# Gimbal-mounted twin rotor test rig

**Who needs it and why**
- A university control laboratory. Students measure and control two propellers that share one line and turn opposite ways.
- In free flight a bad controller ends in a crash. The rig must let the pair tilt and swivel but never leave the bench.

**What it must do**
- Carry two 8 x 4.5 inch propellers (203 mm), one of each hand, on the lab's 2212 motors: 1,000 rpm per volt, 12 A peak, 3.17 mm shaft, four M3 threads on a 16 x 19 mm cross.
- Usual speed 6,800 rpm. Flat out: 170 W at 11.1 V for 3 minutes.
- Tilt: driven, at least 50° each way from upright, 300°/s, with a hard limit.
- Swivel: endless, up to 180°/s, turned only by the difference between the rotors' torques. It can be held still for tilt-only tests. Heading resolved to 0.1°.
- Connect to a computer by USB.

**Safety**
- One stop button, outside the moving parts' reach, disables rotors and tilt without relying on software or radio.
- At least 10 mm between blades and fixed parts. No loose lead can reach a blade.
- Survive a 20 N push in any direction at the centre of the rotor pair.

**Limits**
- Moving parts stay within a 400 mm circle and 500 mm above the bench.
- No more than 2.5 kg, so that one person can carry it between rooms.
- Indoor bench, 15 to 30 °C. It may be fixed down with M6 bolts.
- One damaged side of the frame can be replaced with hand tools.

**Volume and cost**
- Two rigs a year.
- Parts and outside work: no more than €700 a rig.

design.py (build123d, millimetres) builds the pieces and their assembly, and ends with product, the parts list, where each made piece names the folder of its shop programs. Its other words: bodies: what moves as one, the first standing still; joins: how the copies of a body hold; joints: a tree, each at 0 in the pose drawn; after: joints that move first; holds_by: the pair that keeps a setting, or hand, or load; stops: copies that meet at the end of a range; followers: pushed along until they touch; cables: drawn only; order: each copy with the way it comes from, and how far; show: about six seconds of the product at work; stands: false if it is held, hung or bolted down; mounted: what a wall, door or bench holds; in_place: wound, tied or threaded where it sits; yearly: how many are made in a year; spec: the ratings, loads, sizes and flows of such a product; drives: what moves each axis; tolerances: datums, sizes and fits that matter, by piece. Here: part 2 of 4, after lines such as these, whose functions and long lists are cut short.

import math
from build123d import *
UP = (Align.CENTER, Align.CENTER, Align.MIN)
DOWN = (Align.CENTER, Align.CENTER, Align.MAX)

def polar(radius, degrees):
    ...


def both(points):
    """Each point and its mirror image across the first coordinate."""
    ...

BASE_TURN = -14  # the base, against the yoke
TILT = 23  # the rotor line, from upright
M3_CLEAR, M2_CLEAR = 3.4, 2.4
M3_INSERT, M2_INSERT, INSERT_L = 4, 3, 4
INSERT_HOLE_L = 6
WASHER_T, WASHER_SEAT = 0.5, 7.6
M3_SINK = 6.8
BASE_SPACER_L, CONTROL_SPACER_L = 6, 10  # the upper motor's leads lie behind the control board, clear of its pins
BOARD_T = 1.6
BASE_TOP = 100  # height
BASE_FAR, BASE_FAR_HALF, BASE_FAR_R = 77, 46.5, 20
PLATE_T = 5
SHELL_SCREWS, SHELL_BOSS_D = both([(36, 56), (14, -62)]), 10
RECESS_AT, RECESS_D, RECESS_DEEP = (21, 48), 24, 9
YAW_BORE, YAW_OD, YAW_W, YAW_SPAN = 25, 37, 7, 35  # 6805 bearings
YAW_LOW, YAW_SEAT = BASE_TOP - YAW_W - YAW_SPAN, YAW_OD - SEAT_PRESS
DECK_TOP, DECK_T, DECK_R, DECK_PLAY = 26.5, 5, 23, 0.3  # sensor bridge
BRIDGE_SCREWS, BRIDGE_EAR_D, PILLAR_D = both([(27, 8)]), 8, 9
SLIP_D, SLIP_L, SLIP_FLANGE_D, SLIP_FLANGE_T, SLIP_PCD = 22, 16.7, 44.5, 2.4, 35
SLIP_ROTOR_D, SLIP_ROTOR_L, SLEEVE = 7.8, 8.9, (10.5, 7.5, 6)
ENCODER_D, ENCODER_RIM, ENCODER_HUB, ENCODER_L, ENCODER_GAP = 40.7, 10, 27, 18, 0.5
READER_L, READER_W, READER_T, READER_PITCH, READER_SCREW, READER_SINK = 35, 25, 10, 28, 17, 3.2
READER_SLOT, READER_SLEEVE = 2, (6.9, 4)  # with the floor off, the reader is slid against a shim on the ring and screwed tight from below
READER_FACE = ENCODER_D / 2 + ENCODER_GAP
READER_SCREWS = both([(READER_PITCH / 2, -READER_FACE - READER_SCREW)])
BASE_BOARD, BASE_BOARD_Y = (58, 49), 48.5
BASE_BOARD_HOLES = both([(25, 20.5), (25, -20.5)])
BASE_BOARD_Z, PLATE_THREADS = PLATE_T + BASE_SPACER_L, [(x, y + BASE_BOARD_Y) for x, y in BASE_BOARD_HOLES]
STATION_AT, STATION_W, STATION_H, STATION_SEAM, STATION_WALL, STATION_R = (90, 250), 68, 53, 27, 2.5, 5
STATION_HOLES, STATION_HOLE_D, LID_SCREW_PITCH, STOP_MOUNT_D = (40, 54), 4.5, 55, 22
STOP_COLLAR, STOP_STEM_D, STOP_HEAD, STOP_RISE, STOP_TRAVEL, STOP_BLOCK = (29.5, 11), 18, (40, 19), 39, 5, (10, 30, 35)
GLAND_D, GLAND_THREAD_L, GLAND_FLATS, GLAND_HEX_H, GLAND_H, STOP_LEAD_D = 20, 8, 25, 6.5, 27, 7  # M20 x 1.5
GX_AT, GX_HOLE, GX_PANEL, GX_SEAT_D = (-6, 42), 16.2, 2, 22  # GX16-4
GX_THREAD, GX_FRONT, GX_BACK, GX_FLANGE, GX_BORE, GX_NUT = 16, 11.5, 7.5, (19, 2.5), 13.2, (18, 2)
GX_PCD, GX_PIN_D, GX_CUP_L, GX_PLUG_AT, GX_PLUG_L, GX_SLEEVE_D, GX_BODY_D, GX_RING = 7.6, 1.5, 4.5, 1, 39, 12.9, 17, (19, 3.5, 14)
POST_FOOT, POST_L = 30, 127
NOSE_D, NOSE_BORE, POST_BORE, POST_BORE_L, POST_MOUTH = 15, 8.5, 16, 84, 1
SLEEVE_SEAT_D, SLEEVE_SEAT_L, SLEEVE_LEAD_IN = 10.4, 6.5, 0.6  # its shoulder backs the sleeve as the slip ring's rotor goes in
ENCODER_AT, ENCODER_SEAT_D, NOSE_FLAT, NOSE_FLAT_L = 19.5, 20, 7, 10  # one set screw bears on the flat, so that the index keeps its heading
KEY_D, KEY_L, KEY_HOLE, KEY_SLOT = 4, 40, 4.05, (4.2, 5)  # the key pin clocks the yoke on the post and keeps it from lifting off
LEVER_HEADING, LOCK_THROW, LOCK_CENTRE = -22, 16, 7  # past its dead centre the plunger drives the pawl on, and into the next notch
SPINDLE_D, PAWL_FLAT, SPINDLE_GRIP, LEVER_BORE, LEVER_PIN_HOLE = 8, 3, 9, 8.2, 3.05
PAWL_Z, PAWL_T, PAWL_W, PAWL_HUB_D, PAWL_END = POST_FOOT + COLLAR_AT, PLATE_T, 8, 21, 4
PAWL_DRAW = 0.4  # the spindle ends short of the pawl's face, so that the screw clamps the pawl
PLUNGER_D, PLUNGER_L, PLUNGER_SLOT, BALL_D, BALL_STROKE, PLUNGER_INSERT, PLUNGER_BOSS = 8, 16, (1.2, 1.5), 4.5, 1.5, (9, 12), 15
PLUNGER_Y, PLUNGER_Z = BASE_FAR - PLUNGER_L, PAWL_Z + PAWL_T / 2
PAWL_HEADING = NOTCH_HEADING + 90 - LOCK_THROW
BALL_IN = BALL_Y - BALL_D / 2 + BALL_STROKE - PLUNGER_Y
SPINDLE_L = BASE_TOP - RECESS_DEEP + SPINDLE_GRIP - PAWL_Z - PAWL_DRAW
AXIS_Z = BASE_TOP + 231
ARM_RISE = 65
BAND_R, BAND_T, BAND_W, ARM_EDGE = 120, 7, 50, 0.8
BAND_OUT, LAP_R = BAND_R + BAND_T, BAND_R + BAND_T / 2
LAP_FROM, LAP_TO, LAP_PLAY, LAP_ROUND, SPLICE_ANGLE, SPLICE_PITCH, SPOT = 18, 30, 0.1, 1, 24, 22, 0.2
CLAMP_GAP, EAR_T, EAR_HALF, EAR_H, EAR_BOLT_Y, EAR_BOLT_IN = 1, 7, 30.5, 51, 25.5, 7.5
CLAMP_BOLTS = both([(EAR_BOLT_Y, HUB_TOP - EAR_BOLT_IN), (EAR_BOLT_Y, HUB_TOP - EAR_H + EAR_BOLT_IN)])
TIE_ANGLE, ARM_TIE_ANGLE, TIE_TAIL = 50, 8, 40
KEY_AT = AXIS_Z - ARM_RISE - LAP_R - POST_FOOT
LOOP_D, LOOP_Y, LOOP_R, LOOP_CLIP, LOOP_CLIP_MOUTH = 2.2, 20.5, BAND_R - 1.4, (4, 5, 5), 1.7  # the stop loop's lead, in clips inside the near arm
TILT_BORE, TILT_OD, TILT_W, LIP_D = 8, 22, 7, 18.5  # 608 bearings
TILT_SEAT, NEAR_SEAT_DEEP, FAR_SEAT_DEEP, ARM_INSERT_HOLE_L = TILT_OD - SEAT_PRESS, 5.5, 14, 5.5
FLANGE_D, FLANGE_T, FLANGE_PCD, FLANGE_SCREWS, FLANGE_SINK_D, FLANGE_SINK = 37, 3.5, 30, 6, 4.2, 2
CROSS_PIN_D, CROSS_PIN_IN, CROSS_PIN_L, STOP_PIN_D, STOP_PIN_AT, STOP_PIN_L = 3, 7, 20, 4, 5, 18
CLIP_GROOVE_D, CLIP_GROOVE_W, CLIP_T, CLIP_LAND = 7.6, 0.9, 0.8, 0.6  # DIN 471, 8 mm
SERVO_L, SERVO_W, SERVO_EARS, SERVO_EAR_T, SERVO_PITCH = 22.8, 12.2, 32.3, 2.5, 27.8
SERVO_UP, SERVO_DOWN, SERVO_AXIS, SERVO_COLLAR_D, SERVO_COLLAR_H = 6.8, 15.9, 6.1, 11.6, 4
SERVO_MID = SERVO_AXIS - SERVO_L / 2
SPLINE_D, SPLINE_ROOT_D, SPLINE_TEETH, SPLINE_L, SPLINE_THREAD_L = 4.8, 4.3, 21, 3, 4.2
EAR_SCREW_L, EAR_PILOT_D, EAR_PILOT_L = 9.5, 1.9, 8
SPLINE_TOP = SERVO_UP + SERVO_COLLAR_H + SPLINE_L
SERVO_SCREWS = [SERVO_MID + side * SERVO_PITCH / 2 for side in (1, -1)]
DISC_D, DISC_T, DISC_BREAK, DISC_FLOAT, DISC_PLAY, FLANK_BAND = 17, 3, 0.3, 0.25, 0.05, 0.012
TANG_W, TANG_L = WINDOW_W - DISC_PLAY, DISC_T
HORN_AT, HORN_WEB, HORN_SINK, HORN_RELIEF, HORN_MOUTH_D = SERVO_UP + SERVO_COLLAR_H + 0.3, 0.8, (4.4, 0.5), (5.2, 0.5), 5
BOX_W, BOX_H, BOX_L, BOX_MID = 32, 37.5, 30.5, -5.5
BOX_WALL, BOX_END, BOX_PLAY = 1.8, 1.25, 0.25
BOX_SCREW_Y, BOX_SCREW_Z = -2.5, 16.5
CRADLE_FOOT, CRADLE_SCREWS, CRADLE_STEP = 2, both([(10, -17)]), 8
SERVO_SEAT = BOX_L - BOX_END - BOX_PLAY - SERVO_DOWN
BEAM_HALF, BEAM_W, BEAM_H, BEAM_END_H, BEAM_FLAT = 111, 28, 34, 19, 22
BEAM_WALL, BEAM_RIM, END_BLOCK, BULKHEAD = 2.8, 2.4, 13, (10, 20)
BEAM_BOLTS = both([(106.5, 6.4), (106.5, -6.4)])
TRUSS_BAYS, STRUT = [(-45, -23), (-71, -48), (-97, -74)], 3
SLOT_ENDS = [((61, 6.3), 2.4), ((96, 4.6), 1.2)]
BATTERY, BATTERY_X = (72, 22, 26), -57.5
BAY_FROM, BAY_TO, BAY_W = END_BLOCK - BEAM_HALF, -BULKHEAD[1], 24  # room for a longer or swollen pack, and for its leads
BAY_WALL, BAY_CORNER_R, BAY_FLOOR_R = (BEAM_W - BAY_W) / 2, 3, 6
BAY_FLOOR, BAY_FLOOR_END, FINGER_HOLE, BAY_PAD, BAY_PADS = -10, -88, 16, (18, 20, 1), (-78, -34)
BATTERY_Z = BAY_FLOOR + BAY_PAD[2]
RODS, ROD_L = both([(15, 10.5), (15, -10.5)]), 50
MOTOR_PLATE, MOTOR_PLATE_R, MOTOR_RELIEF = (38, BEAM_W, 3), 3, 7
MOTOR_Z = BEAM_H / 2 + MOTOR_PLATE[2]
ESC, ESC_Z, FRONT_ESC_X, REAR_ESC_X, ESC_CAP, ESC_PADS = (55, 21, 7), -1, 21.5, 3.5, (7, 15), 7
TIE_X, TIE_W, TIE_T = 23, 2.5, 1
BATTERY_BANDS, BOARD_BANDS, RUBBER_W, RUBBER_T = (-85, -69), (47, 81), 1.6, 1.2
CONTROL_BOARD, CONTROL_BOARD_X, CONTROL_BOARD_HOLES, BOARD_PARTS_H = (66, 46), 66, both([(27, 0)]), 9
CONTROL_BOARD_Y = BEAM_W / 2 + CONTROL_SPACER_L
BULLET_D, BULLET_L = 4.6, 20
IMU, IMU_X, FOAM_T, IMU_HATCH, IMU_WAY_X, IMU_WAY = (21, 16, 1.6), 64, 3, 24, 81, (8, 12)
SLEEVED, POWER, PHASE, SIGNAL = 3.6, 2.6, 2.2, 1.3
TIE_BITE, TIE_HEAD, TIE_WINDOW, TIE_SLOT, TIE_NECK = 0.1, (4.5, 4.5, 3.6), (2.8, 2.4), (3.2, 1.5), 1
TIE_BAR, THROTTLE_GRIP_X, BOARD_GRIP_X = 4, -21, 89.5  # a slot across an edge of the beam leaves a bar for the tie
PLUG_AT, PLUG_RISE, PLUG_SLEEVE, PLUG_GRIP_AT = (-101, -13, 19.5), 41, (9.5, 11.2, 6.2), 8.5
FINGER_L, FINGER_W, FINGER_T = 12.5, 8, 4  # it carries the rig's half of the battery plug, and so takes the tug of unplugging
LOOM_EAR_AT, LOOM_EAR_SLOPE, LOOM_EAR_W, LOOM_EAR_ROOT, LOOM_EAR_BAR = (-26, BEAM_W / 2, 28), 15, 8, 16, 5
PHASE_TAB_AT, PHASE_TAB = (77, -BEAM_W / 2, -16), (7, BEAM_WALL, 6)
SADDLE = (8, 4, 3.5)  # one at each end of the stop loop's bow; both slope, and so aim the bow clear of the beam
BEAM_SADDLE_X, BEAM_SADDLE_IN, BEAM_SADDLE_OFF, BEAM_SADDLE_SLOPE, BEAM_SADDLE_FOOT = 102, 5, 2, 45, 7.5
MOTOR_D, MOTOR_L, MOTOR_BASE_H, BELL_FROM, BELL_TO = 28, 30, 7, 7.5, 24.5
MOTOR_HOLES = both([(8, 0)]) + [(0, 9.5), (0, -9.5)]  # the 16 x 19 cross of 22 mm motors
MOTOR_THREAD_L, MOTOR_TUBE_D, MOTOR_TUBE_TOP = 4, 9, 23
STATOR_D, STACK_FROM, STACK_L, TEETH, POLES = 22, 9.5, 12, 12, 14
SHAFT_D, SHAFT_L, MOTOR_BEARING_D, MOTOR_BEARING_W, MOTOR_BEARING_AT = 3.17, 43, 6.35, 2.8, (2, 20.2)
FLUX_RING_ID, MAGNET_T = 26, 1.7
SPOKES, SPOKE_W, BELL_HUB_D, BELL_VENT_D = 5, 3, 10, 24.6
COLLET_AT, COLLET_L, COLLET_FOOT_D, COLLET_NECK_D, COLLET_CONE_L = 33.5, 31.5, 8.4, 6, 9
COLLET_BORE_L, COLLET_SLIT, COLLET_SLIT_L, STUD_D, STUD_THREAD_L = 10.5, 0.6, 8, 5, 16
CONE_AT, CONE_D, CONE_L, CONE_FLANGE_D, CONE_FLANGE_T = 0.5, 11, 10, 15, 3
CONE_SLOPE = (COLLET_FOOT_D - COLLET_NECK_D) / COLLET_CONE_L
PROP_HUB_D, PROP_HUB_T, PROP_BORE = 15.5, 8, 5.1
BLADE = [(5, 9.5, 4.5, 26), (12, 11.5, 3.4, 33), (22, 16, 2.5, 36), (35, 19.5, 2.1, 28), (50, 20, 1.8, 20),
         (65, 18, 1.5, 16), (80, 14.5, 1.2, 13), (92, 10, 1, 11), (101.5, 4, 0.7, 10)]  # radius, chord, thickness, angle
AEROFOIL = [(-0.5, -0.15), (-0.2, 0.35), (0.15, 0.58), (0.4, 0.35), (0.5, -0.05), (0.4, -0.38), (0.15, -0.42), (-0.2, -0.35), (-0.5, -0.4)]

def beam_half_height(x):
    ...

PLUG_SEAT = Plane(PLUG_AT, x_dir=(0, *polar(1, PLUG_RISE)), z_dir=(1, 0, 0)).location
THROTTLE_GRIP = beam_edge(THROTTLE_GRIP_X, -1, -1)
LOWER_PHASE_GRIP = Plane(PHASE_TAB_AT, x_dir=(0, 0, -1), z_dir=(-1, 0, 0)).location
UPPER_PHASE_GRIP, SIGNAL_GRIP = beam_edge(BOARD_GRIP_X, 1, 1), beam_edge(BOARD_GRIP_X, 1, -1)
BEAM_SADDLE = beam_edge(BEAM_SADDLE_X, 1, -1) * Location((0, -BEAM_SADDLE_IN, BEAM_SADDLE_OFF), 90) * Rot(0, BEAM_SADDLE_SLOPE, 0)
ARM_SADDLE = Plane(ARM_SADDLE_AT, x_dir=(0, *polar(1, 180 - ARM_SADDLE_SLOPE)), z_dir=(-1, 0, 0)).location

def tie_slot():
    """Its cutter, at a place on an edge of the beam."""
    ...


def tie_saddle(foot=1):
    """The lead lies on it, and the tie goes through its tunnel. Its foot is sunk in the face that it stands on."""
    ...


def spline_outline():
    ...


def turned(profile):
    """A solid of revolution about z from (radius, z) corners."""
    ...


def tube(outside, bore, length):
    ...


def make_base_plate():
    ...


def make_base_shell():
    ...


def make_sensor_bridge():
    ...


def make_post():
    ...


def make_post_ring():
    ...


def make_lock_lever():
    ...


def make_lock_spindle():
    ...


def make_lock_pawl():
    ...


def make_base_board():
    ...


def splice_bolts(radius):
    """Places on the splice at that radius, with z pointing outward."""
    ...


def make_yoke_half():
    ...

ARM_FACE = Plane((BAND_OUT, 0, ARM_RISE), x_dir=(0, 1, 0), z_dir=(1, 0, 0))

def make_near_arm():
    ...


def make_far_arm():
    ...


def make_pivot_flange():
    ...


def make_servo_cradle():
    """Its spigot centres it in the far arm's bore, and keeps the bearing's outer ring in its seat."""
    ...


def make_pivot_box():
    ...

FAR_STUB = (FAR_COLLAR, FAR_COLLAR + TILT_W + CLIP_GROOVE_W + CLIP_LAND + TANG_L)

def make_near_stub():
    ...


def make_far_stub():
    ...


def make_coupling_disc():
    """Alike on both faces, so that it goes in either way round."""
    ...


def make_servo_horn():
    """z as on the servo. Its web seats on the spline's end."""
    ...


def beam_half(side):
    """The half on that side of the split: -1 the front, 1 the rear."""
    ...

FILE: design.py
def make_beam_front():
    with BuildPart() as half:
        add(beam_half(-1))
        for side in (1, -1):
            with BuildSketch(Plane.XZ):
                (wide_at, wide), (slim_at, slim) = [((x, side * z), r) for (x, z), r in SLOT_ENDS]
                Polygon(*[(x, z + k * r) for (x, z), r, k in ((wide_at, wide, -1), (slim_at, slim, -1), (slim_at, slim, 1), (wide_at, wide, 1))], align=None)
                for at, radius in ((wide_at, wide), (slim_at, slim)):
                    with Locations(at):
                        Circle(radius)
            extrude(amount=BEAM_W / 2, mode=Mode.SUBTRACT)
        with BuildSketch(Plane(PLUG_SEAT * Pos(0, (FINGER_W - PLUG_SLEEVE[1]) / 2, -PLUG_SLEEVE[2] / 2))):  # finger behind the battery plug, necked for its tie
            Rectangle(2 * FINGER_L, FINGER_W)
            with Locations(*[(PLUG_GRIP_AT, side * FINGER_W / 2) for side in (1, -1)]):
                Rectangle(TIE_SLOT[0], 2 * TIE_NECK, mode=Mode.SUBTRACT)
        extrude(amount=-FINGER_T)
        with Locations((PLUG_AT[0] - PLUG_SLEEVE[2] / 2, -BEAM_W / 2, PLUG_AT[2])):  # and its post
            Box(FINGER_T, FINGER_W, PLUG_AT[2] - BEAM_END_H / 2, align=(Align.MAX, Align.MIN, Align.MAX))
        split(bisect_by=Plane.XZ.offset(BEAM_W / 2), keep=Keep.BOTTOM)
        with Locations(LOWER_PHASE_GRIP):  # tab behind the lower motor's leads
            Box(*PHASE_TAB, align=(Align.CENTER, Align.MAX, Align.CENTER))
            with Locations((-PHASE_TAB[0] / 2, 0)):
                Box(BEAM_RIM, *PHASE_TAB[1:], align=(Align.CENTER, Align.MAX, Align.CENTER))
            with Locations(*[(0, 0, side * PHASE_TAB[2] / 2) for side in (1, -1)]):
                Box(TIE_SLOT[0], 2 * BEAM_WALL, 2 * TIE_NECK, mode=Mode.SUBTRACT)
        with Locations(THROTTLE_GRIP):
            add(tie_slot(), mode=Mode.SUBTRACT)
    return half.part


def make_beam_rear():
    with BuildPart() as half:
        add(beam_half(1))
        with Locations(*[Location((CONTROL_BOARD_X - x, BEAM_W / 2, z), (-90, 0, 0)) for x, z in CONTROL_BOARD_HOLES]):
            Cylinder(M3_INSERT, INSERT_HOLE_L + 1.5, align=DOWN)
            Cylinder(M3_INSERT / 2, INSERT_HOLE_L, align=DOWN, mode=Mode.SUBTRACT)
        with BuildSketch(Plane.XZ.offset(-BEAM_W / 2)):  # the inertial sensor's plug passes here
            with Locations((IMU_WAY_X, 0)):
                RectangleRounded(*IMU_WAY, 1.5)
        extrude(amount=BEAM_WALL, mode=Mode.SUBTRACT)
        with Locations((IMU_X, 0)):  # and the sensor is changed through the underside
            Box(IMU_HATCH, BEAM_W - 2 * BEAM_WALL, BEAM_H, align=DOWN, mode=Mode.SUBTRACT)
        with Locations(*[(x, 0, 0) for x in BOARD_BANDS]):  # the board's rubber bands pass here
            Box(RUBBER_W + 1.4, 2 * (RUBBER_T + 0.4), BEAM_H, mode=Mode.SUBTRACT)
        with BuildSketch(Plane.XZ.offset(-BEAM_W / 2)):  # ear on the bay's wall, for the four supply leads
            tip = Location(LOOM_EAR_AT[::2], -LOOM_EAR_SLOPE)
            root = BEAM_H / 2 - STRUT
            Polygon((BAY_TO - LOOM_EAR_ROOT, root), (BAY_TO, root), *[(tip * Pos(side * LOOM_EAR_W / 2, 0)).position for side in (1, -1)], align=None)
            with Locations(tip * Pos(0, -LOOM_EAR_BAR)):
                Rectangle(*TIE_SLOT, align=(Align.CENTER, Align.MAX), mode=Mode.SUBTRACT)
        extrude(amount=BAY_WALL)
        with Locations(UPPER_PHASE_GRIP, SIGNAL_GRIP):
            add(tie_slot(), mode=Mode.SUBTRACT)
        with Locations(BEAM_SADDLE):
            add(tie_saddle(BEAM_SADDLE_FOOT))
    return half.part


def make_motor_plate():
    with BuildPart() as plate:
        with BuildSketch():
            RectangleRounded(*MOTOR_PLATE[:2], MOTOR_PLATE_R)
            Circle(MOTOR_RELIEF / 2, mode=Mode.SUBTRACT)
            with Locations(*RODS):
                Circle(M3_CLEAR / 2, mode=Mode.SUBTRACT)
        extrude(amount=MOTOR_PLATE[2])
        with Locations(*[Location((x, y, 0), (180, 0, 0)) for x, y in MOTOR_HOLES]):
            CounterSinkHole(M3_CLEAR / 2, M3_SINK / 2, counter_sink_angle=90)
    return plate.part


# Bought units


def make_motor_base():
    with BuildPart() as base:
        rim, neck = MOTOR_D / 2 - 0.25, MOTOR_TUBE_D / 2
        add(turned([(0, 0), (rim - 1.5, 0), (rim, 2), (rim, MOTOR_BASE_H), (rim - 1, MOTOR_BASE_H), (rim - 1, MOTOR_THREAD_L + 0.5), (neck + 1, MOTOR_THREAD_L + 0.5),
                    (neck + 1, STACK_FROM), (neck, STACK_FROM), (neck, MOTOR_TUBE_TOP), (0, MOTOR_TUBE_TOP)]))
        Cylinder(2.5, MOTOR_TUBE_TOP, align=UP, mode=Mode.SUBTRACT)
        Cylinder(MOTOR_BEARING_D / 2, MOTOR_BEARING_AT[0] + MOTOR_BEARING_W, align=UP, mode=Mode.SUBTRACT)
        with Locations((0, 0, MOTOR_BEARING_AT[1])):
            Cylinder(MOTOR_BEARING_D / 2, MOTOR_BEARING_W, align=UP, mode=Mode.SUBTRACT)
        with Locations(*MOTOR_HOLES):
            Cylinder(1.5, MOTOR_THREAD_L + 0.5, align=UP, mode=Mode.SUBTRACT)
        with PolarLocations(9.5, 4, start_angle=45):  # vents
            Cylinder(2.4, MOTOR_BASE_H, align=UP, mode=Mode.SUBTRACT)
        with Locations((rim, 0, MOTOR_BASE_H)):  # way out for the phase leads
            Box(5, 8, 5, align=DOWN, mode=Mode.SUBTRACT)
    return base.part


def make_motor_stator():
    with BuildPart() as stator:
        with BuildSketch(Plane.XY.offset(STACK_FROM)):
            Circle(STATOR_D / 2)
            Circle(STATOR_D / 2 - 0.8, mode=Mode.SUBTRACT)
            with PolarLocations(STATOR_D / 2, TEETH, start_angle=180 / TEETH):
                Rectangle(3, 1.4, mode=Mode.SUBTRACT)
            with PolarLocations(STATOR_D / 4 + 2.4, TEETH):
                Rectangle(5.2, 1.4)
            Circle(MOTOR_TUBE_D / 2 + 1.5)
            Circle(MOTOR_TUBE_D / 2, mode=Mode.SUBTRACT)
        extrude(amount=STACK_L)
    return stator.part


def make_motor_windings():
    with BuildPart() as coils:
        for k in range(TEETH):
            with BuildSketch(Plane.YZ.rotated((0, 0, 360 * k / TEETH)).offset(6.4)):
                with Locations((0, STACK_FROM + STACK_L / 2)):
                    RectangleRounded(3.2, STACK_L + 3.6, 1.4)
                    Rectangle(1.4, STACK_L, mode=Mode.SUBTRACT)
            extrude(amount=3.5)
        with Locations((0, 0, STACK_FROM - 2.4)):  # links between the coils
            add(tube(16, 13, 1.2))
    return coils.part


def make_motor_bell():
    r, inner = MOTOR_D / 2, FLUX_RING_ID / 2
    with BuildPart() as bell:
        add(turned([(inner, BELL_FROM), (r, BELL_FROM), (r, BELL_TO), (r - 1.2, BELL_TO), (r - 3, BELL_TO + 2.5), (4, MOTOR_L - 1), (3.5, MOTOR_L), (SHAFT_D / 2, MOTOR_L),
                    (SHAFT_D / 2, MOTOR_TUBE_TOP + 0.3), (2.4, MOTOR_TUBE_TOP + 0.3), (4, BELL_TO + 2.5), (r - 3.6, BELL_TO + 0.8), (r - 2.4, BELL_TO - 1), (inner, BELL_TO - 1)]))
        with BuildSketch(Plane.XY.offset(MOTOR_L)) as vents:  # the cap is open between its spokes
            Circle(BELL_VENT_D / 2)
            Circle(BELL_HUB_D / 2, mode=Mode.SUBTRACT)
            with PolarLocations(r / 2, SPOKES, start_angle=180 / SPOKES):
                Rectangle(r, SPOKE_W, mode=Mode.SUBTRACT)
            fillet(vents.vertices().filter_by(lambda v: abs(v.Y) > 0.01), 1)
        extrude(amount=BELL_TO - 1 - MOTOR_L, mode=Mode.SUBTRACT)
    return bell.part


def make_motor_magnet():
    with BuildPart() as magnet:
        with BuildSketch(Plane.XZ):
            with Locations((FLUX_RING_ID / 2, STACK_FROM)):
                Rectangle(MAGNET_T, STACK_L, align=(Align.MAX, Align.MIN))
        revolve(axis=Axis.Z, revolution_arc=0.8 * 360 / POLES)
    return magnet.part


def make_motor_shaft():
    with BuildPart() as shaft:
        with Locations((0, 0, 0.3)):
            Cylinder(SHAFT_D / 2, SHAFT_L - 0.3, align=UP)
        chamfer(shaft.edges().filter_by(GeomType.CIRCLE), 0.3)
        with Locations((0, 0, MOTOR_BEARING_AT[0] - 0.1)):  # its clip and washer
            Cylinder(2.7, 0.8, align=DOWN)
    return shaft.part


def make_collet():
    stud = STUD_D / 2
    with BuildPart() as collet:
        add(turned([(SHAFT_D / 2, 0), (COLLET_FOOT_D / 2, 0), (COLLET_NECK_D / 2, COLLET_CONE_L), (stud, COLLET_CONE_L + 1), (stud, COLLET_L - 0.6), (stud - 0.6, COLLET_L),
                    (0, COLLET_L), (0, COLLET_BORE_L), (SHAFT_D / 2, COLLET_BORE_L)]))
        Box(COLLET_SLIT, COLLET_FOOT_D, COLLET_SLIT_L, align=UP, mode=Mode.SUBTRACT)
    return collet.part


def make_cone_ring():
    neck, rim, step = CONE_D / 2, CONE_FLANGE_D / 2, CONE_L - CONE_FLANGE_T
    mouth, throat = [(COLLET_FOOT_D - CONE_SLOPE * (CONE_AT + z)) / 2 for z in (0, CONE_L)]
    return turned([(mouth, 0), (neck - 0.3, 0), (neck, 0.3), (neck, step), (rim - 0.5, step), (rim, step + 0.5), (rim, CONE_L), (throat, CONE_L)])


def make_upper_propeller():
    """It turns anticlockwise seen from +z, and blows toward -z."""
    with BuildPart() as blade:
        for radius, chord, thick, angle in BLADE:
            with BuildSketch(Plane.YZ.offset(radius).rotated((angle, 0, 0))):
                with BuildLine():
                    Spline([(chord * x, thick * z) for x, z in AEROFOIL])
                    Line(*[(chord * x, thick * z) for x, z in (AEROFOIL[-1], AEROFOIL[0])])
                make_face()
        loft()
    with BuildPart() as prop:
        Cylinder(PROP_HUB_D / 2, PROP_HUB_T)
        chamfer(prop.edges().filter_by(GeomType.CIRCLE), 0.5)
        with PolarLocations(0, 2):
            add(blade.part)
        Hole(PROP_BORE / 2)
    return prop.part


def make_lower_propeller():
    with BuildPart() as prop:
        mirror(make_upper_propeller(), about=Plane.XZ)
    return prop.part


def make_servo_case():
    top = SERVO_UP + SERVO_COLLAR_H
    with BuildPart() as case:
        with Locations((SERVO_MID, 0, SERVO_UP)):
            Box(SERVO_L, SERVO_W, SERVO_UP + SERVO_DOWN, align=DOWN)
        fillet(case.edges().filter_by(Axis.Z), 0.6)
        with BuildSketch():
            with Locations((SERVO_MID, 0)):
                RectangleRounded(SERVO_EARS, SERVO_W, 1)
            with Locations(*[(x, 0) for x in SERVO_SCREWS]):
                Circle(M2_CLEAR / 2, mode=Mode.SUBTRACT)
        extrude(amount=SERVO_EAR_T)
        with Locations((0, 0, top)):
            Cylinder(SERVO_COLLAR_D / 2, SERVO_COLLAR_H, align=DOWN)
            with Locations((-6.6, 0)):
                Cylinder(2.8, SERVO_COLLAR_H, align=DOWN)
            Hole(SPLINE_D / 2 + 0.05, 2)
    return case.part


def make_servo_output():
    with BuildPart() as output:
        with Locations((0, 0, SERVO_UP + SERVO_COLLAR_H)):
            Cylinder(SPLINE_D / 2, 1.95, align=DOWN)
        with BuildSketch(Plane.XY.offset(SERVO_UP + SERVO_COLLAR_H)):
            Polygon(*spline_outline(), align=None)
        extrude(amount=SPLINE_L)
        with Locations((0, 0, SPLINE_TOP)):
            Hole(1, SPLINE_THREAD_L)
    return output.part


def make_speed_controller():
    """Its supply and signal leads leave at -x, the three phases at +x."""
    with BuildPart() as esc:
        Box(ESC[0], ESC[1], ESC[2] - 1, align=UP)
        fillet(esc.edges().filter_by(Axis.X), 1.5)
        with Locations((12, 0, ESC[2] - 1)):  # transistors under the sleeve
            with GridLocations(8, 8, 3, 2):
                Box(6, 6, 1, align=UP)
        with Locations((-13, 0, ESC[2] - 1)):  # controller chip, and rows of small parts round it
            Box(9, 9, 1, align=UP)
            with GridLocations(15, 3, 2, 4):
                Box(3.2, 1.6, 0.6, align=UP)
            with GridLocations(3, 14, 4, 2):
                Box(1.6, 2.4, 0.6, align=UP)
        with Locations(*[(ESC[0] / 2 - 2.2, y, ESC[2] - 1) for y in (-ESC_PADS, 0, ESC_PADS)], *[(2.2 - ESC[0] / 2, y, ESC[2] - 1) for y in (-ESC_PADS, ESC_PADS)]):  # solder joints
            Cone(1.8, 1, 1, align=UP)
        with Locations(Location((-ESC[0] / 2 - ESC_CAP[0] / 2 + 1, 0, ESC_CAP[0] / 2 + 0.2), (90, 0, 0))):
            Cylinder(ESC_CAP[0] / 2, ESC_CAP[1] - 4)
    return esc.part


def rounded_block(size, radius):
    with BuildPart() as block:
        Box(*size)
        fillet(block.edges().filter_by(Axis.X), radius)
    return block.part


def make_inertial_sensor():
    with BuildPart() as module:
        Box(*IMU, align=UP)
        with Locations((0, 0, IMU[2])):
            Box(4, 4, 1, align=UP)
    return module.part


def make_power_plug():
    """A mated XT30 pair along x."""
    with BuildPart() as plug:
        with BuildSketch(Plane.YZ) as section:
            Rectangle(10.2, 5.2)
            chamfer(section.vertices().group_by(Axis.X)[-1], 1.4)
        extrude(amount=7, both=True)
    return plug.part


def make_plug_sleeve():
    """Shrunk over the plug's -x end and its two joints."""
    with BuildPart() as sleeve:
        with Locations((-9.25, 0)):
            add(rounded_block(PLUG_SLEEVE, 1))
        add(make_power_plug(), mode=Mode.SUBTRACT)
    return sleeve.part


def make_bullet_plug():
    """A mated pair in its shrink sleeve, along x."""
    with BuildPart() as plug:
        Cylinder(BULLET_D / 2, BULLET_L, rotation=(0, 90, 0))
        chamfer(plug.edges().filter_by(GeomType.CIRCLE), 2.5, 1, reference=plug.faces().filter_by(GeomType.CYLINDER)[0])
    return plug.part


def make_encoder_ring():
    with BuildPart() as ring:
        Cylinder(ENCODER_D / 2, ENCODER_RIM, align=UP)
        Cylinder(ENCODER_HUB / 2, ENCODER_L, align=UP)
        Cylinder(NOSE_D / 2, ENCODER_L, align=UP, mode=Mode.SUBTRACT)
        chamfer(ring.edges().group_by(Axis.Z)[-1], 0.5)
        for turn in (0, 90):
            with Locations(Rot(0, 0, turn) * Location((0, 0, ENCODER_RIM + 4), (0, 90, 0))):
                Cylinder(2, ENCODER_HUB, align=UP, mode=Mode.SUBTRACT)
    return ring.part


def make_encoder_reader():
    with BuildPart() as reader:
        with Locations((0, -READER_FACE)):
            Box(READER_L, READER_W, READER_T, align=(Align.CENTER, Align.MAX, Align.MIN))
        fillet(reader.edges().filter_by(Axis.Z), 1.5)
        for wide, deep in ((M3_CLEAR, READER_T), (5.8, READER_SINK)):
            with BuildSketch(Plane.XY.offset(READER_T)):
                with Locations(*READER_SCREWS):
                    SlotCenterToCenter(READER_SLOT, wide, rotation=90)
            extrude(amount=-deep, mode=Mode.SUBTRACT)
        with Locations(Location((0, -READER_FACE - READER_W, READER_T / 2), (90, 0, 0))):
            Cylinder(READER_SLEEVE[0] / 2, READER_SLEEVE[1], align=UP)
    return reader.part


def make_slip_ring_body():
    with BuildPart() as body:
        Cylinder(SLIP_FLANGE_D / 2, SLIP_FLANGE_T, align=DOWN)
        Cylinder(SLIP_D / 2, SLIP_FLANGE_T + SLIP_L, align=DOWN)
        Hole(SLIP_ROTOR_D / 2 + 0.05, SLIP_L)
        with PolarLocations(SLIP_PCD / 2, 3, start_angle=90):
            Hole(M3_CLEAR / 2)
    return body.part


def make_slip_ring_rotor():
    with BuildPart() as rotor:
        with Locations((0, 0, SLIP_ROTOR_L)):
            Cylinder(SLIP_ROTOR_D / 2, SLIP_ROTOR_L + SLIP_L - 0.05, align=DOWN)
        chamfer(rotor.edges().sort_by(Axis.Z)[-1], 0.5)
    return rotor.part


def make_plunger_body():
    """The ball stands out at z = 0."""
    with BuildPart() as body:
        Cylinder(PLUNGER_D / 2, PLUNGER_L, align=DOWN)
        chamfer(body.edges().filter_by(GeomType.CIRCLE), 0.6)
        Hole(BALL_D / 2 - 0.03, 0.3)  # rolled in over the ball
        with Locations((0, 0, -0.3)):
            Hole(BALL_D / 2 + 0.05, 0.6 * PLUNGER_L)
        with Locations((0, 0, -PLUNGER_L)):
            Box(PLUNGER_D, *PLUNGER_SLOT, align=UP, mode=Mode.SUBTRACT)
    return body.part


def make_plunger_ball():
    with BuildPart() as ball:
        with Locations((0, 0, BALL_STROKE - BALL_D / 2)):
            Sphere(BALL_D / 2)
    return ball.part


def station_outline(inset=0):
    with BuildSketch() as outline:
        RectangleRounded(STATION_W - 2 * inset, STATION_W - 2 * inset, STATION_R - inset)
    return outline.sketch


STATION_ENTRY = Location((0, -STATION_W / 2, STATION_SEAM / 2), (90, 0, 0))


def make_stop_box():
    with BuildPart() as box:
        extrude(station_outline(), amount=STATION_SEAM)
        extrude(Plane.XY.offset(STATION_WALL) * station_outline(STATION_WALL), amount=STATION_SEAM, mode=Mode.SUBTRACT)
        with GridLocations(*STATION_HOLES, 2, 2):
            Hole(STATION_HOLE_D / 2)
        with Locations(STATION_ENTRY):
            Cylinder(GLAND_FLATS / 2, GLAND_THREAD_L, align=DOWN)
            Hole(GLAND_D / 2, GLAND_THREAD_L)
    return box.part


def make_stop_lid():
    seam = Plane.XY.offset(STATION_SEAM)
    with BuildPart() as lid:
        extrude(seam * station_outline(), amount=STATION_H - STATION_SEAM)
        fillet(lid.edges().group_by(Axis.Z)[-1], 2)
        extrude(seam * station_outline(STATION_WALL), amount=STATION_H - STATION_SEAM - STATION_WALL, mode=Mode.SUBTRACT)
        with Locations((0, 0, STATION_H)):
            Hole(STOP_MOUNT_D / 2)
            with GridLocations(LID_SCREW_PITCH, LID_SCREW_PITCH, 2, 2):  # sunk screws
                Hole(3, 1.5)
    return lid.part


def make_stop_body():
    """From the lid's top."""
    with BuildPart() as body:
        Cylinder(STOP_COLLAR[0] / 2, STOP_COLLAR[1], align=UP)
        fillet(body.edges().sort_by(Axis.Z)[-1], 1.2)
        Cylinder(STOP_MOUNT_D / 2, STATION_WALL, align=DOWN)
        with Locations((0, 0, -STATION_WALL)):  # fixing ring
            Cylinder(STOP_COLLAR[0] / 2, STOP_COLLAR[1] - STATION_WALL, align=DOWN)
        with Locations((0, 0, STOP_COLLAR[1])):
            Hole(STOP_STEM_D / 2 + 0.15, STOP_TRAVEL + 3)
    return body.part


def make_stop_head():
    with BuildPart() as head:
        with Locations((0, 0, STOP_RISE)):
            Cylinder(STOP_HEAD[0] / 2, STOP_HEAD[1], align=DOWN)
        fillet(head.edges().sort_by(Axis.Z)[-1], STOP_HEAD[1] / 2)
        fillet(head.edges().sort_by(Axis.Z)[0], 1.5)
        with Locations((0, 0, STOP_COLLAR[1] - 3)):
            Cylinder(STOP_STEM_D / 2, STOP_RISE - STOP_HEAD[1], align=UP)
    return head.part


def make_stop_contacts():
    """Two contact blocks side by side, with a screw terminal at each end."""
    wide, long, high = STOP_BLOCK
    with BuildPart() as contacts:
        with Locations((0, 0, -STOP_COLLAR[1])):
            Box(2 * wide, long, high, align=DOWN)
        with Locations((0, 0, -STOP_COLLAR[1] - high)):
            with GridLocations(wide, long - wide, 2, 2):
                Cylinder(3, 2, align=UP, mode=Mode.SUBTRACT)
    return contacts.part


def make_stop_gland():
    with BuildPart() as gland:
        with Locations((0, 0, GLAND_H)):
            Cylinder(GLAND_FLATS / 2 - 0.5, GLAND_H - GLAND_HEX_H - 1, align=DOWN)
        fillet(gland.edges().sort_by(Axis.Z)[-1], 7)
        for start in (0, GLAND_HEX_H + 1):  # body and dome nut
            with BuildSketch(Plane.XY.offset(start)):
                RegularPolygon(GLAND_FLATS / 2, 6, major_radius=False)
            extrude(amount=GLAND_HEX_H)
        Cylinder(GLAND_D / 2, 2 * GLAND_THREAD_L)
        Hole(STOP_LEAD_D / 2 + 0.1)
    return gland.part


def make_stop_socket():
    """Its flange bears on the panel's back, at z = 0."""
    with BuildPart() as socket:
        Cylinder(GX_THREAD / 2, GX_FRONT, align=UP)
        chamfer(socket.edges().sort_by(Axis.Z)[-1], 0.4)
        Cylinder(GX_THREAD / 2, GX_BACK, align=DOWN)
        Cylinder(GX_FLANGE[0] / 2, GX_FLANGE[1], align=DOWN)
        with Locations((0, 0, GX_FRONT)):
            Hole(GX_BORE / 2, GX_FRONT - GX_PLUG_AT)
        with Locations((0, 0, -GX_BACK - GX_CUP_L)):
            with PolarLocations(GX_PCD / 2, 4, start_angle=45):
                Cylinder(GX_PIN_D / 2, GX_CUP_L + GX_BACK + GX_FRONT - 2, align=UP)
    return socket.part


def make_stop_socket_nut():
    with BuildPart() as ring:
        with BuildSketch(Plane.XY.offset(GX_PANEL)):
            RegularPolygon(GX_NUT[0] / 2, 6, major_radius=False)
            Circle(GX_THREAD / 2 + 0.04, mode=Mode.SUBTRACT)
        extrude(amount=GX_NUT[1])
    return ring.part


def make_stop_plug():
    """From its front end; its ring and body as one"""
    ring, ring_from, ring_to = GX_RING
    neck = STOP_LEAD_D / 2 + 2
    with BuildPart() as plug:
        with BuildSketch(Plane.XY.offset(ring_from)):
            Circle(ring / 2)
            with PolarLocations(ring / 2, 30):
                Rectangle(0.7, 0.8, mode=Mode.SUBTRACT)
        extrude(amount=ring_to - ring_from)
        Cylinder(GX_THREAD / 2, GX_FRONT - GX_PLUG_AT, align=UP, mode=Mode.SUBTRACT)
        add(turned([(0, 0), (GX_SLEEVE_D / 2, 0), (GX_SLEEVE_D / 2, ring_to), (GX_BODY_D / 2, ring_to), (GX_BODY_D / 2, GX_PLUG_L - 11), (neck, GX_PLUG_L - 8), (neck, GX_PLUG_L), (0, GX_PLUG_L)]))
        with Locations((0, 0, GX_PLUG_L - 3.5)):  # cable clamp
            Box(GX_BODY_D, 5, 5)
        with PolarLocations(GX_PCD / 2, 4, start_angle=45):
            Cylinder(GX_PIN_D / 2 + 0.03, GX_FRONT - GX_PLUG_AT, align=UP, mode=Mode.SUBTRACT)
    return plug.part


def strap(corners, thick, wide):
    """A closed band, drawn tight round these (y, z) corners."""
    with BuildSketch() as inside:
        Polygon(*corners, align=None)
    with BuildPart() as band:
        with BuildSketch(Plane.YZ):
            add(offset(inside.sketch, thick, mode=Mode.PRIVATE))
            add(inside.sketch, mode=Mode.SUBTRACT)
        extrude(amount=wide / 2, both=True)
    return band.part


def battery_band(x):
    y, z, top = BEAM_W / 2, beam_half_height(x + RUBBER_W / 2), BATTERY_Z + BATTERY[2]
    return strap([(y, -z), (y, z), (BATTERY[1] / 2 - 1, top), (1 - BATTERY[1] / 2, top), (-y, z), (-y, -z)], RUBBER_T, RUBBER_W)


def board_band(x):
    z, edge, back = beam_half_height(x - RUBBER_W / 2), CONTROL_BOARD[1] / 2, CONTROL_BOARD_Y + BOARD_T
    y = RUBBER_T + 0.4
    return strap([(y, z), (y, -z), (CONTROL_BOARD_Y, -edge), (back, -edge), (back + BOARD_PARTS_H, -edge + 1), (back + BOARD_PARTS_H, -3), (back + 1.5, edge - 0.5), (back, edge), (CONTROL_BOARD_Y, edge)], RUBBER_T, RUBBER_W)


def stacked(d, rows, y, z):
    """Leads in a tie, as (y, z, d). The first row lies along z, beginning at z, on a face at y; each further row lies in the grooves of the one before."""
    return [(y + d / 2 + polar(d, 30)[0] * row, z - d * (k + row / 2), d) for row, count in enumerate(rows) for k in range(count)]


# How the leads lie in each tie
LOOM = [(BEAM_W / 2 + POWER * (0.5 + k + row % 2 / 2), ESC_Z + ESC[1] / 2 + POWER / 2 + polar(POWER, 30)[0] * row, POWER) for row in range(3) for k in range(2)]
LOOM_AT_EAR = [(POWER * (0.5 + column), -LOOM_EAR_BAR / 2 + POWER * side / 2, POWER) for column in range(2) for side in (1, -1)]
THROTTLE_PAIR = stacked(SIGNAL, [2], 0, -SIGNAL)
THROTTLE_ON_SUPPLY = [(0, 0, POWER), (0, -(POWER + SIGNAL) / 2, SIGNAL)]
LOWER_PHASES, UPPER_PHASES = stacked(PHASE, [2, 1], 0, PHASE / 2), stacked(PHASE, [2, 1], 0, (PHASE - TIE_BAR) / 2)
SIGNALS = [(z, y, d) for y, z, d in THROTTLE_PAIR] + stacked(SIGNAL, [3], 0, -SIGNAL / 2)
LOOP_ON_SADDLE = (0, SADDLE[2] + LOOP_D / 2, LOOP_D)
SERVO_ON_ARM = [(BAND_W / 2 + SIGNAL / 2, BAND_T / 2 + k, SIGNAL) for k in (-SIGNAL, 0, SIGNAL)]  # flat on the far arm's edge
EDGE_BAR = [(0, 0), (-TIE_BAR, 0), (0, -TIE_BAR)]


def corners_of(y0, y1, z0, z1):
    return [(y0, z0), (y1, z0), (y1, z1), (y0, z1)]


def cable_tie(anchor, leads, head):
    """Drawn tight round the (y, z) corners of its anchor and round the leads. head: (y, z, angle from y) of its ratchet."""
    with BuildSketch() as inside:
        if anchor:
            Polygon(*anchor, align=None)
        for y, z, d in leads:
            with Locations((y, z)):
                Circle(d / 2 - TIE_BITE)
        make_hull()
    with BuildPart() as tie:
        with Locations(Location((0, *head[:2]), (head[2] - 90, 0, 0))):
            Box(*TIE_HEAD, align=UP)
            Box(*TIE_WINDOW, TIE_HEAD[2], align=UP, mode=Mode.SUBTRACT)
        with BuildSketch(Plane.YZ):
            add(offset(inside.sketch, TIE_T, mode=Mode.PRIVATE))
            add(inside.sketch, mode=Mode.SUBTRACT)
        extrude(amount=TIE_W / 2, both=True)
    return tie.part


def make_controller_tie():
    """It also grips the six supply leads, just ahead of their joints on the control board."""
    y, z, out = BEAM_W / 2, beam_half_height(TIE_X - TIE_W / 2), BEAM_W / 2 + ESC[2]
    top, low = ESC_Z + ESC[1] / 2, ESC_Z - ESC[1] / 2
    return cable_tie([(y, -z), (out, low), (out, top), (y, z), (-y, z), (-out, top), (-out, low), (-y, -z)], LOOM, (3 - y, z, 90))


def make_battery_plug_tie():
    _, wide, high = PLUG_SLEEVE
    back, neck = -high / 2 - FINGER_T, (TIE_NECK - wide / 2, FINGER_W - TIE_NECK - wide / 2)
    sleeve = [(y, z, 2 + 2 * TIE_BITE) for y, z in corners_of(1 - wide / 2, wide / 2 - 1, 1 - high / 2, high / 2 - 1)]
    return cable_tie(corners_of(*neck, back, 0), sleeve, (sum(neck) / 2, back, -90))


def make_loom_tie():
    return cable_tie(corners_of(-BAY_WALL, 0, -LOOM_EAR_BAR, 0), LOOM_AT_EAR, (2 * POWER, -LOOM_EAR_BAR / 2, 0))


def make_throttle_loop_tie():
    return cable_tie([], THROTTLE_ON_SUPPLY, (0, POWER / 2, 90))


def make_throttle_tie():
    return cable_tie(EDGE_BAR, THROTTLE_PAIR, (0.3, 0.3, 45))


def make_lower_phase_tie():
    neck = PHASE_TAB[2] / 2 - TIE_NECK
    return cable_tie(corners_of(-BEAM_WALL, 0, -neck, neck), LOWER_PHASES, (TIE_HEAD[1] / 2, PHASE, 90))


def make_upper_phase_tie():
    return cable_tie(EDGE_BAR, UPPER_PHASES, (-TIE_BAR / 2, 0.3, 90))

def make_signal_tie():
    return cable_tie(EDGE_BAR, SIGNALS, (-TIE_BAR / 2, SIGNAL, 90))


def make_stop_loop_tie():
    _, wide, high = SADDLE
    return cable_tie(corners_of(-wide / 2, wide / 2, TIE_SLOT[1], high), [LOOP_ON_SADDLE], (-wide / 2, high - 0.5, 180))


def make_arm_tie():
    """z is outward from the band's inner face; the servo's lead lies on the band's edge."""
    return cable_tie(corners_of(-BAND_W / 2, BAND_W / 2, -0.02, BAND_T), SERVO_ON_ARM[::2], (-BAND_W / 2, BAND_T / 2, 180))


def make_yoke_tie():
    """z is outward from the band's inner face; the loop holds the lead on that face."""
    y = BAND_W / 2
    with BuildPart() as tie:
        add(strap([(y, -0.02), (y, BAND_T), (-y, BAND_T), (-y, -0.02), (-y + 4, -2.6), (-y + 12, -2.6)], TIE_T, TIE_W))
        with Locations((0, -y, BAND_T - 1)):
            Box(4.5, 3.6, 4.5, align=(Align.CENTER, Align.MAX, Align.CENTER))
        with Locations(Location((0, -y - 2.5, BAND_T), (45, 0, 0))):
            Box(TIE_W, TIE_T, TIE_TAIL, align=UP)
    return tie.part


# Standard parts


def screw(d, length, head_d, head_h, drive):
    with BuildPart() as piece:
        Cylinder(head_d / 2, head_h, align=UP)
        fillet(piece.edges().sort_by(Axis.Z)[-1], head_h / 2 if drive == "cross" else 0.2)
        Cylinder(d / 2, length, align=DOWN)
        chamfer(piece.edges().sort_by(Axis.Z)[0], 0.12 * d)
        with BuildSketch(Plane.XY.offset(head_h)):
            if drive == "cross":
                Rectangle(d, d / 4)
                Rectangle(d / 4, d)
            else:
                RegularPolygon(0.43 * d, 6)
        extrude(amount=-0.55 * head_h, mode=Mode.SUBTRACT)
    return piece.part


def pan_screw(length):
    return screw(3, length, 5.6, 2.4, "cross")


def countersunk_screw(length):
    with BuildPart() as piece:
        add(turned([(0, -length), (1.2, -length), (1.5, 0.3 - length), (1.5, -1.86), (3.36, 0), (0, 0)]))
        with BuildSketch():
            RegularPolygon(1.15, 6)
        extrude(amount=-1.3, mode=Mode.SUBTRACT)
    return piece.part


def nut(d, flats, height, collar=0):
    with BuildPart() as piece:
        with BuildSketch():
            RegularPolygon(flats / 2, 6, major_radius=False)
        extrude(amount=height)
        if collar:
            Cylinder(0.45 * flats, height + collar, align=UP)
        Hole(d / 2)
    return piece.part


def bearing_ring(outside, bore, width):
    with BuildPart() as ring:
        add(tube(outside, bore, width))
        chamfer(ring.edges().filter_by(GeomType.CIRCLE), 0.3)
    return ring.part


def pin(d, length, align=UP):
    with BuildPart() as piece:
        Cylinder(d / 2, length, align=align)
        chamfer(piece.edges().filter_by(GeomType.CIRCLE), 0.3)
    return piece.part


def insert(d, outside, length=INSERT_L):
    with BuildPart() as piece:
        Cylinder(outside / 2, length, align=DOWN)
        Hole(d / 2)
    return piece.part


def make_circlip():
    inner = CLIP_GROOVE_D / 2
    with BuildPart() as clip:
        with BuildSketch():
            with Locations((0, 0.3)):
                Circle(inner + 1.2)
            with Locations(*both([(2.1, -2.3)])):
                Rectangle(2.4, inner + 3.2, align=(Align.CENTER, Align.MAX))
            Circle(inner + 3.2, mode=Mode.INTERSECT)
            Circle(inner, mode=Mode.SUBTRACT)
            Rectangle(1.8, 10, align=(Align.CENTER, Align.MAX), mode=Mode.SUBTRACT)
            with Locations(*both([(2.1, -5.4)])):
                Circle(0.6, mode=Mode.SUBTRACT)
        extrude(amount=CLIP_T)
    return clip.part


# Places
FLIP = Rot(180, 0, 0)
YOKE = Rot(0, 0, -90)
BASE = YOKE * Rot(0, 0, BASE_TURN)
NEAR = YOKE * Pos(0, 0, AXIS_Z - ARM_RISE)
FAR = NEAR * Rot(0, 0, 180)
PIVOTS = YOKE * Pos(0, 0, AXIS_Z)
FLANGE = NEAR * ARM_FACE.location
CRADLE = FAR * ARM_FACE.location
SERVO = CRADLE * Pos(0, 0, SERVO_SEAT) * Rot(0, 0, 90) * FLIP
BEAM = PIVOTS * Rot(-TILT, 0, 0)
ENDS = [BEAM * Location((side * BEAM_HALF, 0, 0), (0, side * 90, 0)) for side in (1, -1)]
MOTORS = [BEAM * Pos(0, 0, MOTOR_Z), BEAM * FLIP * Pos(0, 0, MOTOR_Z)]
CONTROL = BEAM * Plane((CONTROL_BOARD_X, CONTROL_BOARD_Y, 0), x_dir=(-1, 0, 0), z_dir=(0, 1, 0)).location
BASE_PCB = BASE * Pos(0, BASE_BOARD_Y, BASE_BOARD_Z)
LOCK = BASE * Location((*RECESS_AT, PAWL_Z), PAWL_HEADING)
PLUNGER = BASE * Location((RECESS_AT[0], PLUNGER_Y, PLUNGER_Z), (90, 0, 0))
POST = YOKE * Pos(0, 0, POST_FOOT)
ENCODER = POST * Pos(0, 0, ENCODER_AT) * FLIP
READER = BASE * Location((0, 0, POST_FOOT + ENCODER_AT), (0, 180, 0))
SLIP = BASE * Pos(0, 0, DECK_TOP + SLIP_FLANGE_T)
GX = BASE * Location((GX_AT[0], BASE_FAR - GX_PANEL, GX_AT[1]), (-90, 0, 0))
STATION = BASE * Location(STATION_AT, -90)
STOP = STATION * Pos(0, 0, STATION_H)
GLAND = STATION * STATION_ENTRY
HORN = ENDS[1] * Pos(0, 0, BAND_OUT + SERVO_SEAT - BEAM_HALF) * FLIP
IMU_SEAT = BEAM * Location((IMU_X, BEAM_W / 2 - BEAM_WALL, 0), (90, 0, 0))
CLAMP_PLACES = [NEAR * Location((0, y, z), (0, 90, 0)) for y, z in CLAMP_BOLTS]
SPLICE_PLACES = [side * place for side in (NEAR, FAR) for place in splice_bolts(0)]
BEAM_BOLT_PLACES = [BEAM * Location((x, 0, z), (90, 0, 0)) for x, z in BEAM_BOLTS]
BOX_SCREW_PLACES = [CRADLE * Location((side * BOX_W / 2, BOX_SCREW_Y, BOX_SCREW_Z), (0, side * 90, 0)) for side in (1, -1)]
FLANGE_PLACES = [FLANGE * Pos(*polar(FLANGE_PCD / 2, 90 + 360 * k / FLANGE_SCREWS)) for k in range(FLANGE_SCREWS)]
SLIP_PLACES = [SLIP * Pos(*polar(SLIP_PCD / 2, a)) for a in (90, 210, 330)]
PLATE_PLACES = [BASE * Pos(x, y) * FLIP for x, y in SHELL_SCREWS]
READER_PLACES = [READER * Pos(x, y) for x, y in READER_SCREWS]
BRIDGE_PLACES = [BASE * Pos(x, y, DECK_TOP) * FLIP for x, y in BRIDGE_SCREWS]


def lift(z):
    return Pos(0, 0, z)


def along(frame, start, toward, roll=0):
    """A place at start whose x points at the other point: for plugs and sleeves that lie along a lead."""
    way = (Vector(toward) - Vector(start)).normalized()
    return frame * Plane(start, x_dir=way, z_dir=way.cross(Vector(0, 0, 1).cross(way))).location * Rot(roll, 0, 0)


BATTERY_PLUG = BEAM * PLUG_SEAT
ESC_PLUG = along(BEAM, (-42, -4, 25), (-41, 6, 27), -50)
FUSE = along(BEAM, (-75, 18, 32.5), (-65, 19, 32.5))
SPLICE = along(BEAM, (-76, 19, 41.5), (-66, 21, 40.5))
CONTROLLER_GRIP, THROTTLE_LOOP_GRIP = BEAM * Pos(TIE_X, 0), BEAM * Pos(-28, -17, 8)
STOP_LOOP_GRIPS = [NEAR * ARM_SADDLE, BEAM * BEAM_SADDLE]
SERVO_LEAD_GRIP = FAR * Rot(0, 90 + ARM_TIE_ANGLE, 0) * lift(BAND_R)
BALANCE_PLUG = along(BEAM, (-97, -22, -23), (-99, -28, -23), 90)
UPPER_BULLETS = [along(BEAM, middle, toward) for middle, toward in (((61, 10, 32), (71, 12, 32)), ((73, 0, 21), (83, 0, 19)), ((72, 7, 26), (82, 8, 25)))]
LOWER_BULLETS = [along(BEAM, (52, y, -28), (62, y - 2, -28)) for y in (1, -4.5, -10)]
LEAD_PLUG = along(PIVOTS, (-118, -35, -117), (-109, -32, -127), 45)

if __name__ == "__main__":
    m3_washer, m3_lock_nut, m3_insert, circlip = tube(7, 3.2, WASHER_T), nut(3, 5.5, 2.4, 1.6), insert(3, M3_INSERT), make_circlip()
    short_screw, reader_screw, board_screw, control_screw, bolt, beam_bolt = [pan_screw(length) for length in (6, 10, 12, 16, 25, 35)]
    plate_screw, motor_screw = countersunk_screw(10), countersunk_screw(6)
    m2_insert, flange_screw, ear_screw = insert(2, M2_INSERT), screw(2, 6, 3.8, 2, "socket"), screw(2.2, EAR_SCREW_L, 4.2, 1.8, "cross")
    spacer, control_spacer = [tube(6, 3.2, length) for length in (BASE_SPACER_L, CONTROL_SPACER_L)]
    rod, set_screw, cross_pin = pin(3, ROD_L, DOWN), pin(4, 6, DOWN), pin(CROSS_PIN_D, CROSS_PIN_L)
    yaw_outer, yaw_inner = bearing_ring(YAW_OD, 29.3, YAW_W), bearing_ring(28.8, YAW_BORE, YAW_W)
    tilt_outer, tilt_inner = bearing_ring(TILT_OD, 13, TILT_W), bearing_ring(12.5, TILT_BORE, TILT_W)
    yoke_half, motor_plate, collet, cone_ring = make_yoke_half(), make_motor_plate(), make_collet(), make_cone_ring()
    motor_base, stator, windings, bell, magnet, shaft = make_motor_base(), make_motor_stator(), make_motor_windings(), make_motor_bell(), make_motor_magnet(), make_motor_shaft()
    motor_bearing, prop_washer, prop_nut = tube(MOTOR_BEARING_D, SHAFT_D + 0.04, MOTOR_BEARING_W), tube(10, 5.3, 1), nut(STUD_D, 8, 4.7, 1.5)
    esc, power_plug, bullet_plug, bay_pad = make_speed_controller(), make_power_plug(), make_bullet_plug(), rounded_block(BAY_PAD, 0.2)
    plug_sleeve, stop_loop_tie = make_plug_sleeve(), make_stop_loop_tie()
    yaw_seats = [BASE * lift(YAW_LOW), BASE * lift(BASE_TOP - YAW_W)]
    tilt_seats = [FLANGE * lift(-NEAR_SEAT_DEEP), CRADLE * lift(-FAR_SEAT_DEEP)]
    ear, lap_in, lap_out = EAR_T + CLAMP_GAP / 2, BAND_R + SPOT, BAND_OUT - SPOT
    assembly = Compound(children=[
        BASE * make_base_plate(),  # Base plate-1
        BASE * make_base_shell(),  # Base shell-1
        *[place * lift(-PLATE_T) * m3_insert for place in PLATE_PLACES],  # Base insert
        *[place * m3_insert for place in READER_PLACES + BRIDGE_PLACES],  # Base insert
        *[place * plate_screw for place in PLATE_PLACES],  # Plate screw
        BASE * make_sensor_bridge(),  # Sensor bridge-1
        *[place * lift(DECK_T) * m3_washer for place in BRIDGE_PLACES],  # Bridge washer
        *[place * lift(DECK_T + WASHER_T) * reader_screw for place in BRIDGE_PLACES],  # Bridge screw
        *[place * lift(-SLIP_FLANGE_T) * m3_insert for place in SLIP_PLACES],  # Bridge insert
        SLIP * make_slip_ring_body(),  # Slip ring body-1
        SLIP * make_slip_ring_rotor(),  # Slip ring rotor-1
        *[place * short_screw for place in SLIP_PLACES],  # Slip ring screw
        READER * make_encoder_reader(),  # Yaw encoder reader-1
        *[place * lift(READER_T - READER_SINK) * reader_screw for place in READER_PLACES],  # Reader screw
        BASE_PCB * make_base_board(),  # Base board-1
        *[BASE_PCB * Pos(x, y, -BASE_SPACER_L) * spacer for x, y in BASE_BOARD_HOLES],  # Board spacer
        *[BASE_PCB * Pos(x, y, BOARD_T) * board_screw for x, y in BASE_BOARD_HOLES],  # Board screw
        GX * make_stop_socket(),  # Stop lead socket-1
        GX * make_stop_socket_nut(),  # Stop lead socket nut-1
        GX * lift(GX_PLUG_AT) * make_stop_plug(),  # Stop lead plug-1
        GLAND * make_stop_gland(),  # Stop lead gland-1
        STATION * make_stop_box(),  # Emergency stop box-1
        STATION * make_stop_lid(),  # Emergency stop lid-1
        STOP * make_stop_body(),  # Emergency stop body-1
        STOP * make_stop_head(),  # Emergency stop head-1
        STOP * make_stop_contacts(),  # Emergency stop contacts-1
        BASE * Location((*RECESS_AT, BASE_TOP), LEVER_HEADING) * make_lock_lever(),  # Lock lever-1
        LOCK * Location((-CROSS_PIN_L / 2, 0, PAWL_DRAW + SPINDLE_L - SPINDLE_GRIP / 2), (0, 90, 0)) * cross_pin,  # Lever pin-1
        LOCK * lift(PAWL_DRAW) * make_lock_spindle(),  # Lock spindle-1
        LOCK * make_lock_pawl(),  # Lock pawl-1
        PLUNGER * lift(-PLUNGER_L) * FLIP * insert(PLUNGER_D, *PLUNGER_INSERT),  # Plunger insert-1
        PLUNGER * make_plunger_body(),  # Ball plunger body-1
        PLUNGER * lift(-BALL_IN) * make_plunger_ball(),  # Ball plunger ball-1
        LOCK * FLIP * tube(9, 3.2, 0.8),  # Pawl washer-1
        LOCK * FLIP * lift(0.8) * short_screw,  # Pawl screw-1
        *[seat * yaw_outer for seat in yaw_seats],  # Yaw bearing outer ring
        *[seat * yaw_inner for seat in yaw_seats],  # Yaw bearing inner ring
        POST * make_post(),  # Post-1
        POST * Location((-KEY_L / 2, 0, KEY_AT), (0, 90, 0)) * pin(KEY_D, KEY_L),  # Key pin-1
        POST * lift(SLEEVE_SEAT_L - SLEEVE[2]) * tube(*SLEEVE),  # Slip ring sleeve-1
        ENCODER * make_encoder_ring(),  # Yaw encoder ring-1
        *[ENCODER * Rot(0, 0, a) * Location((seat + 6, 0, ENCODER_RIM + 4), (0, 90, 0)) * set_screw for a, seat in ((0, NOSE_FLAT), (90, NOSE_D / 2))],  # Encoder set screw
        YOKE * lift(BASE_TOP) * make_post_ring(),  # Post ring-1
        *[side * yoke_half for side in (NEAR, FAR)],  # Yoke half
        *[place * FLIP * lift(ear + WASHER_T) * bolt for place in CLAMP_PLACES],  # Clamp bolt
        *[place * turn * lift(ear) * m3_washer for turn in (FLIP, Rot()) for place in CLAMP_PLACES],  # Clamp washer
        *[place * lift(ear + WASHER_T) * m3_lock_nut for place in CLAMP_PLACES],  # Clamp nut
        NEAR * make_near_arm(),  # Near arm-1
        FAR * make_far_arm(),  # Far arm-1
        *[place * lift(lap_in - WASHER_T) * FLIP * bolt for place in SPLICE_PLACES],  # Splice bolt
        *[place * lift(z) * m3_washer for z in (lap_in - WASHER_T, lap_out) for place in SPLICE_PLACES],  # Splice washer
        *[place * lift(lap_out + WASHER_T) * m3_lock_nut for place in SPLICE_PLACES],  # Splice nut
        *[seat * tilt_outer for seat in tilt_seats],  # Tilt bearing outer ring
        *[seat * tilt_inner for seat in tilt_seats],  # Tilt bearing inner ring
        FLANGE * make_pivot_flange(),  # Pivot flange-1
        *[place * m2_insert for place in FLANGE_PLACES],  # Flange insert
        *[place * lift(FLANGE_T - FLANGE_SINK) * flange_screw for place in FLANGE_PLACES],  # Flange screw
        CRADLE * make_servo_cradle(),  # Servo cradle-1
        *[CRADLE * Pos(x, y) * m3_insert for x, y in CRADLE_SCREWS],  # Arm insert
        *[CRADLE * Pos(x, y, CRADLE_STEP) * board_screw for x, y in CRADLE_SCREWS],  # Cradle screw
        SERVO * make_servo_case(),  # Tilt servo case-1
        HORN * make_servo_output(),  # Tilt servo output-1
        HORN * make_servo_horn(),  # Servo horn-1
        HORN * lift(SPLINE_TOP + HORN_WEB) * screw(2, 4, 4, HORN_SINK[1], "socket"),  # Horn screw-1
        ENDS[1] * lift(FAR_STUB[1] - TANG_L + DISC_FLOAT) * make_coupling_disc(),  # Coupling disc-1
        *[CRADLE * Pos(0, y, SERVO_SEAT) * ear_screw for y in SERVO_SCREWS],  # Servo screw
        CRADLE * make_pivot_box(),  # Pivot box-1
        *[place * lift(-BOX_WALL - BOX_PLAY) * m3_insert for place in BOX_SCREW_PLACES],  # Cradle insert
        *[place * m3_washer for place in BOX_SCREW_PLACES],  # Box washer
        *[place * lift(WASHER_T) * short_screw for place in BOX_SCREW_PLACES],  # Box screw
        FAR * Rot(0, 90 + TIE_ANGLE, 0) * lift(BAND_R) * Rot(0, 0, 180) * make_yoke_tie(),  # Yoke cable tie-1
        SERVO_LEAD_GRIP * make_arm_tie(),  # Arm cable tie-1
        LEAD_PLUG * Pos(-3.5, 0) * rounded_block((7, 8, 3.6), 0.5),  # Servo lead plug-1
        LEAD_PLUG * Pos(6, 0) * rounded_block((12, 8, 3.2), 0.4),  # Servo lead socket-1
        BEAM * make_beam_front(),  # Beam front-1
        BEAM * make_beam_rear(),  # Beam rear-1
        ENDS[0] * make_near_stub(),  # Near stub-1
        ENDS[1] * make_far_stub(),  # Far stub-1
        *[end * Location((0, CROSS_PIN_L / 2, -CROSS_PIN_IN), (90, 0, 0)) * cross_pin for end in ENDS],  # Cross pin
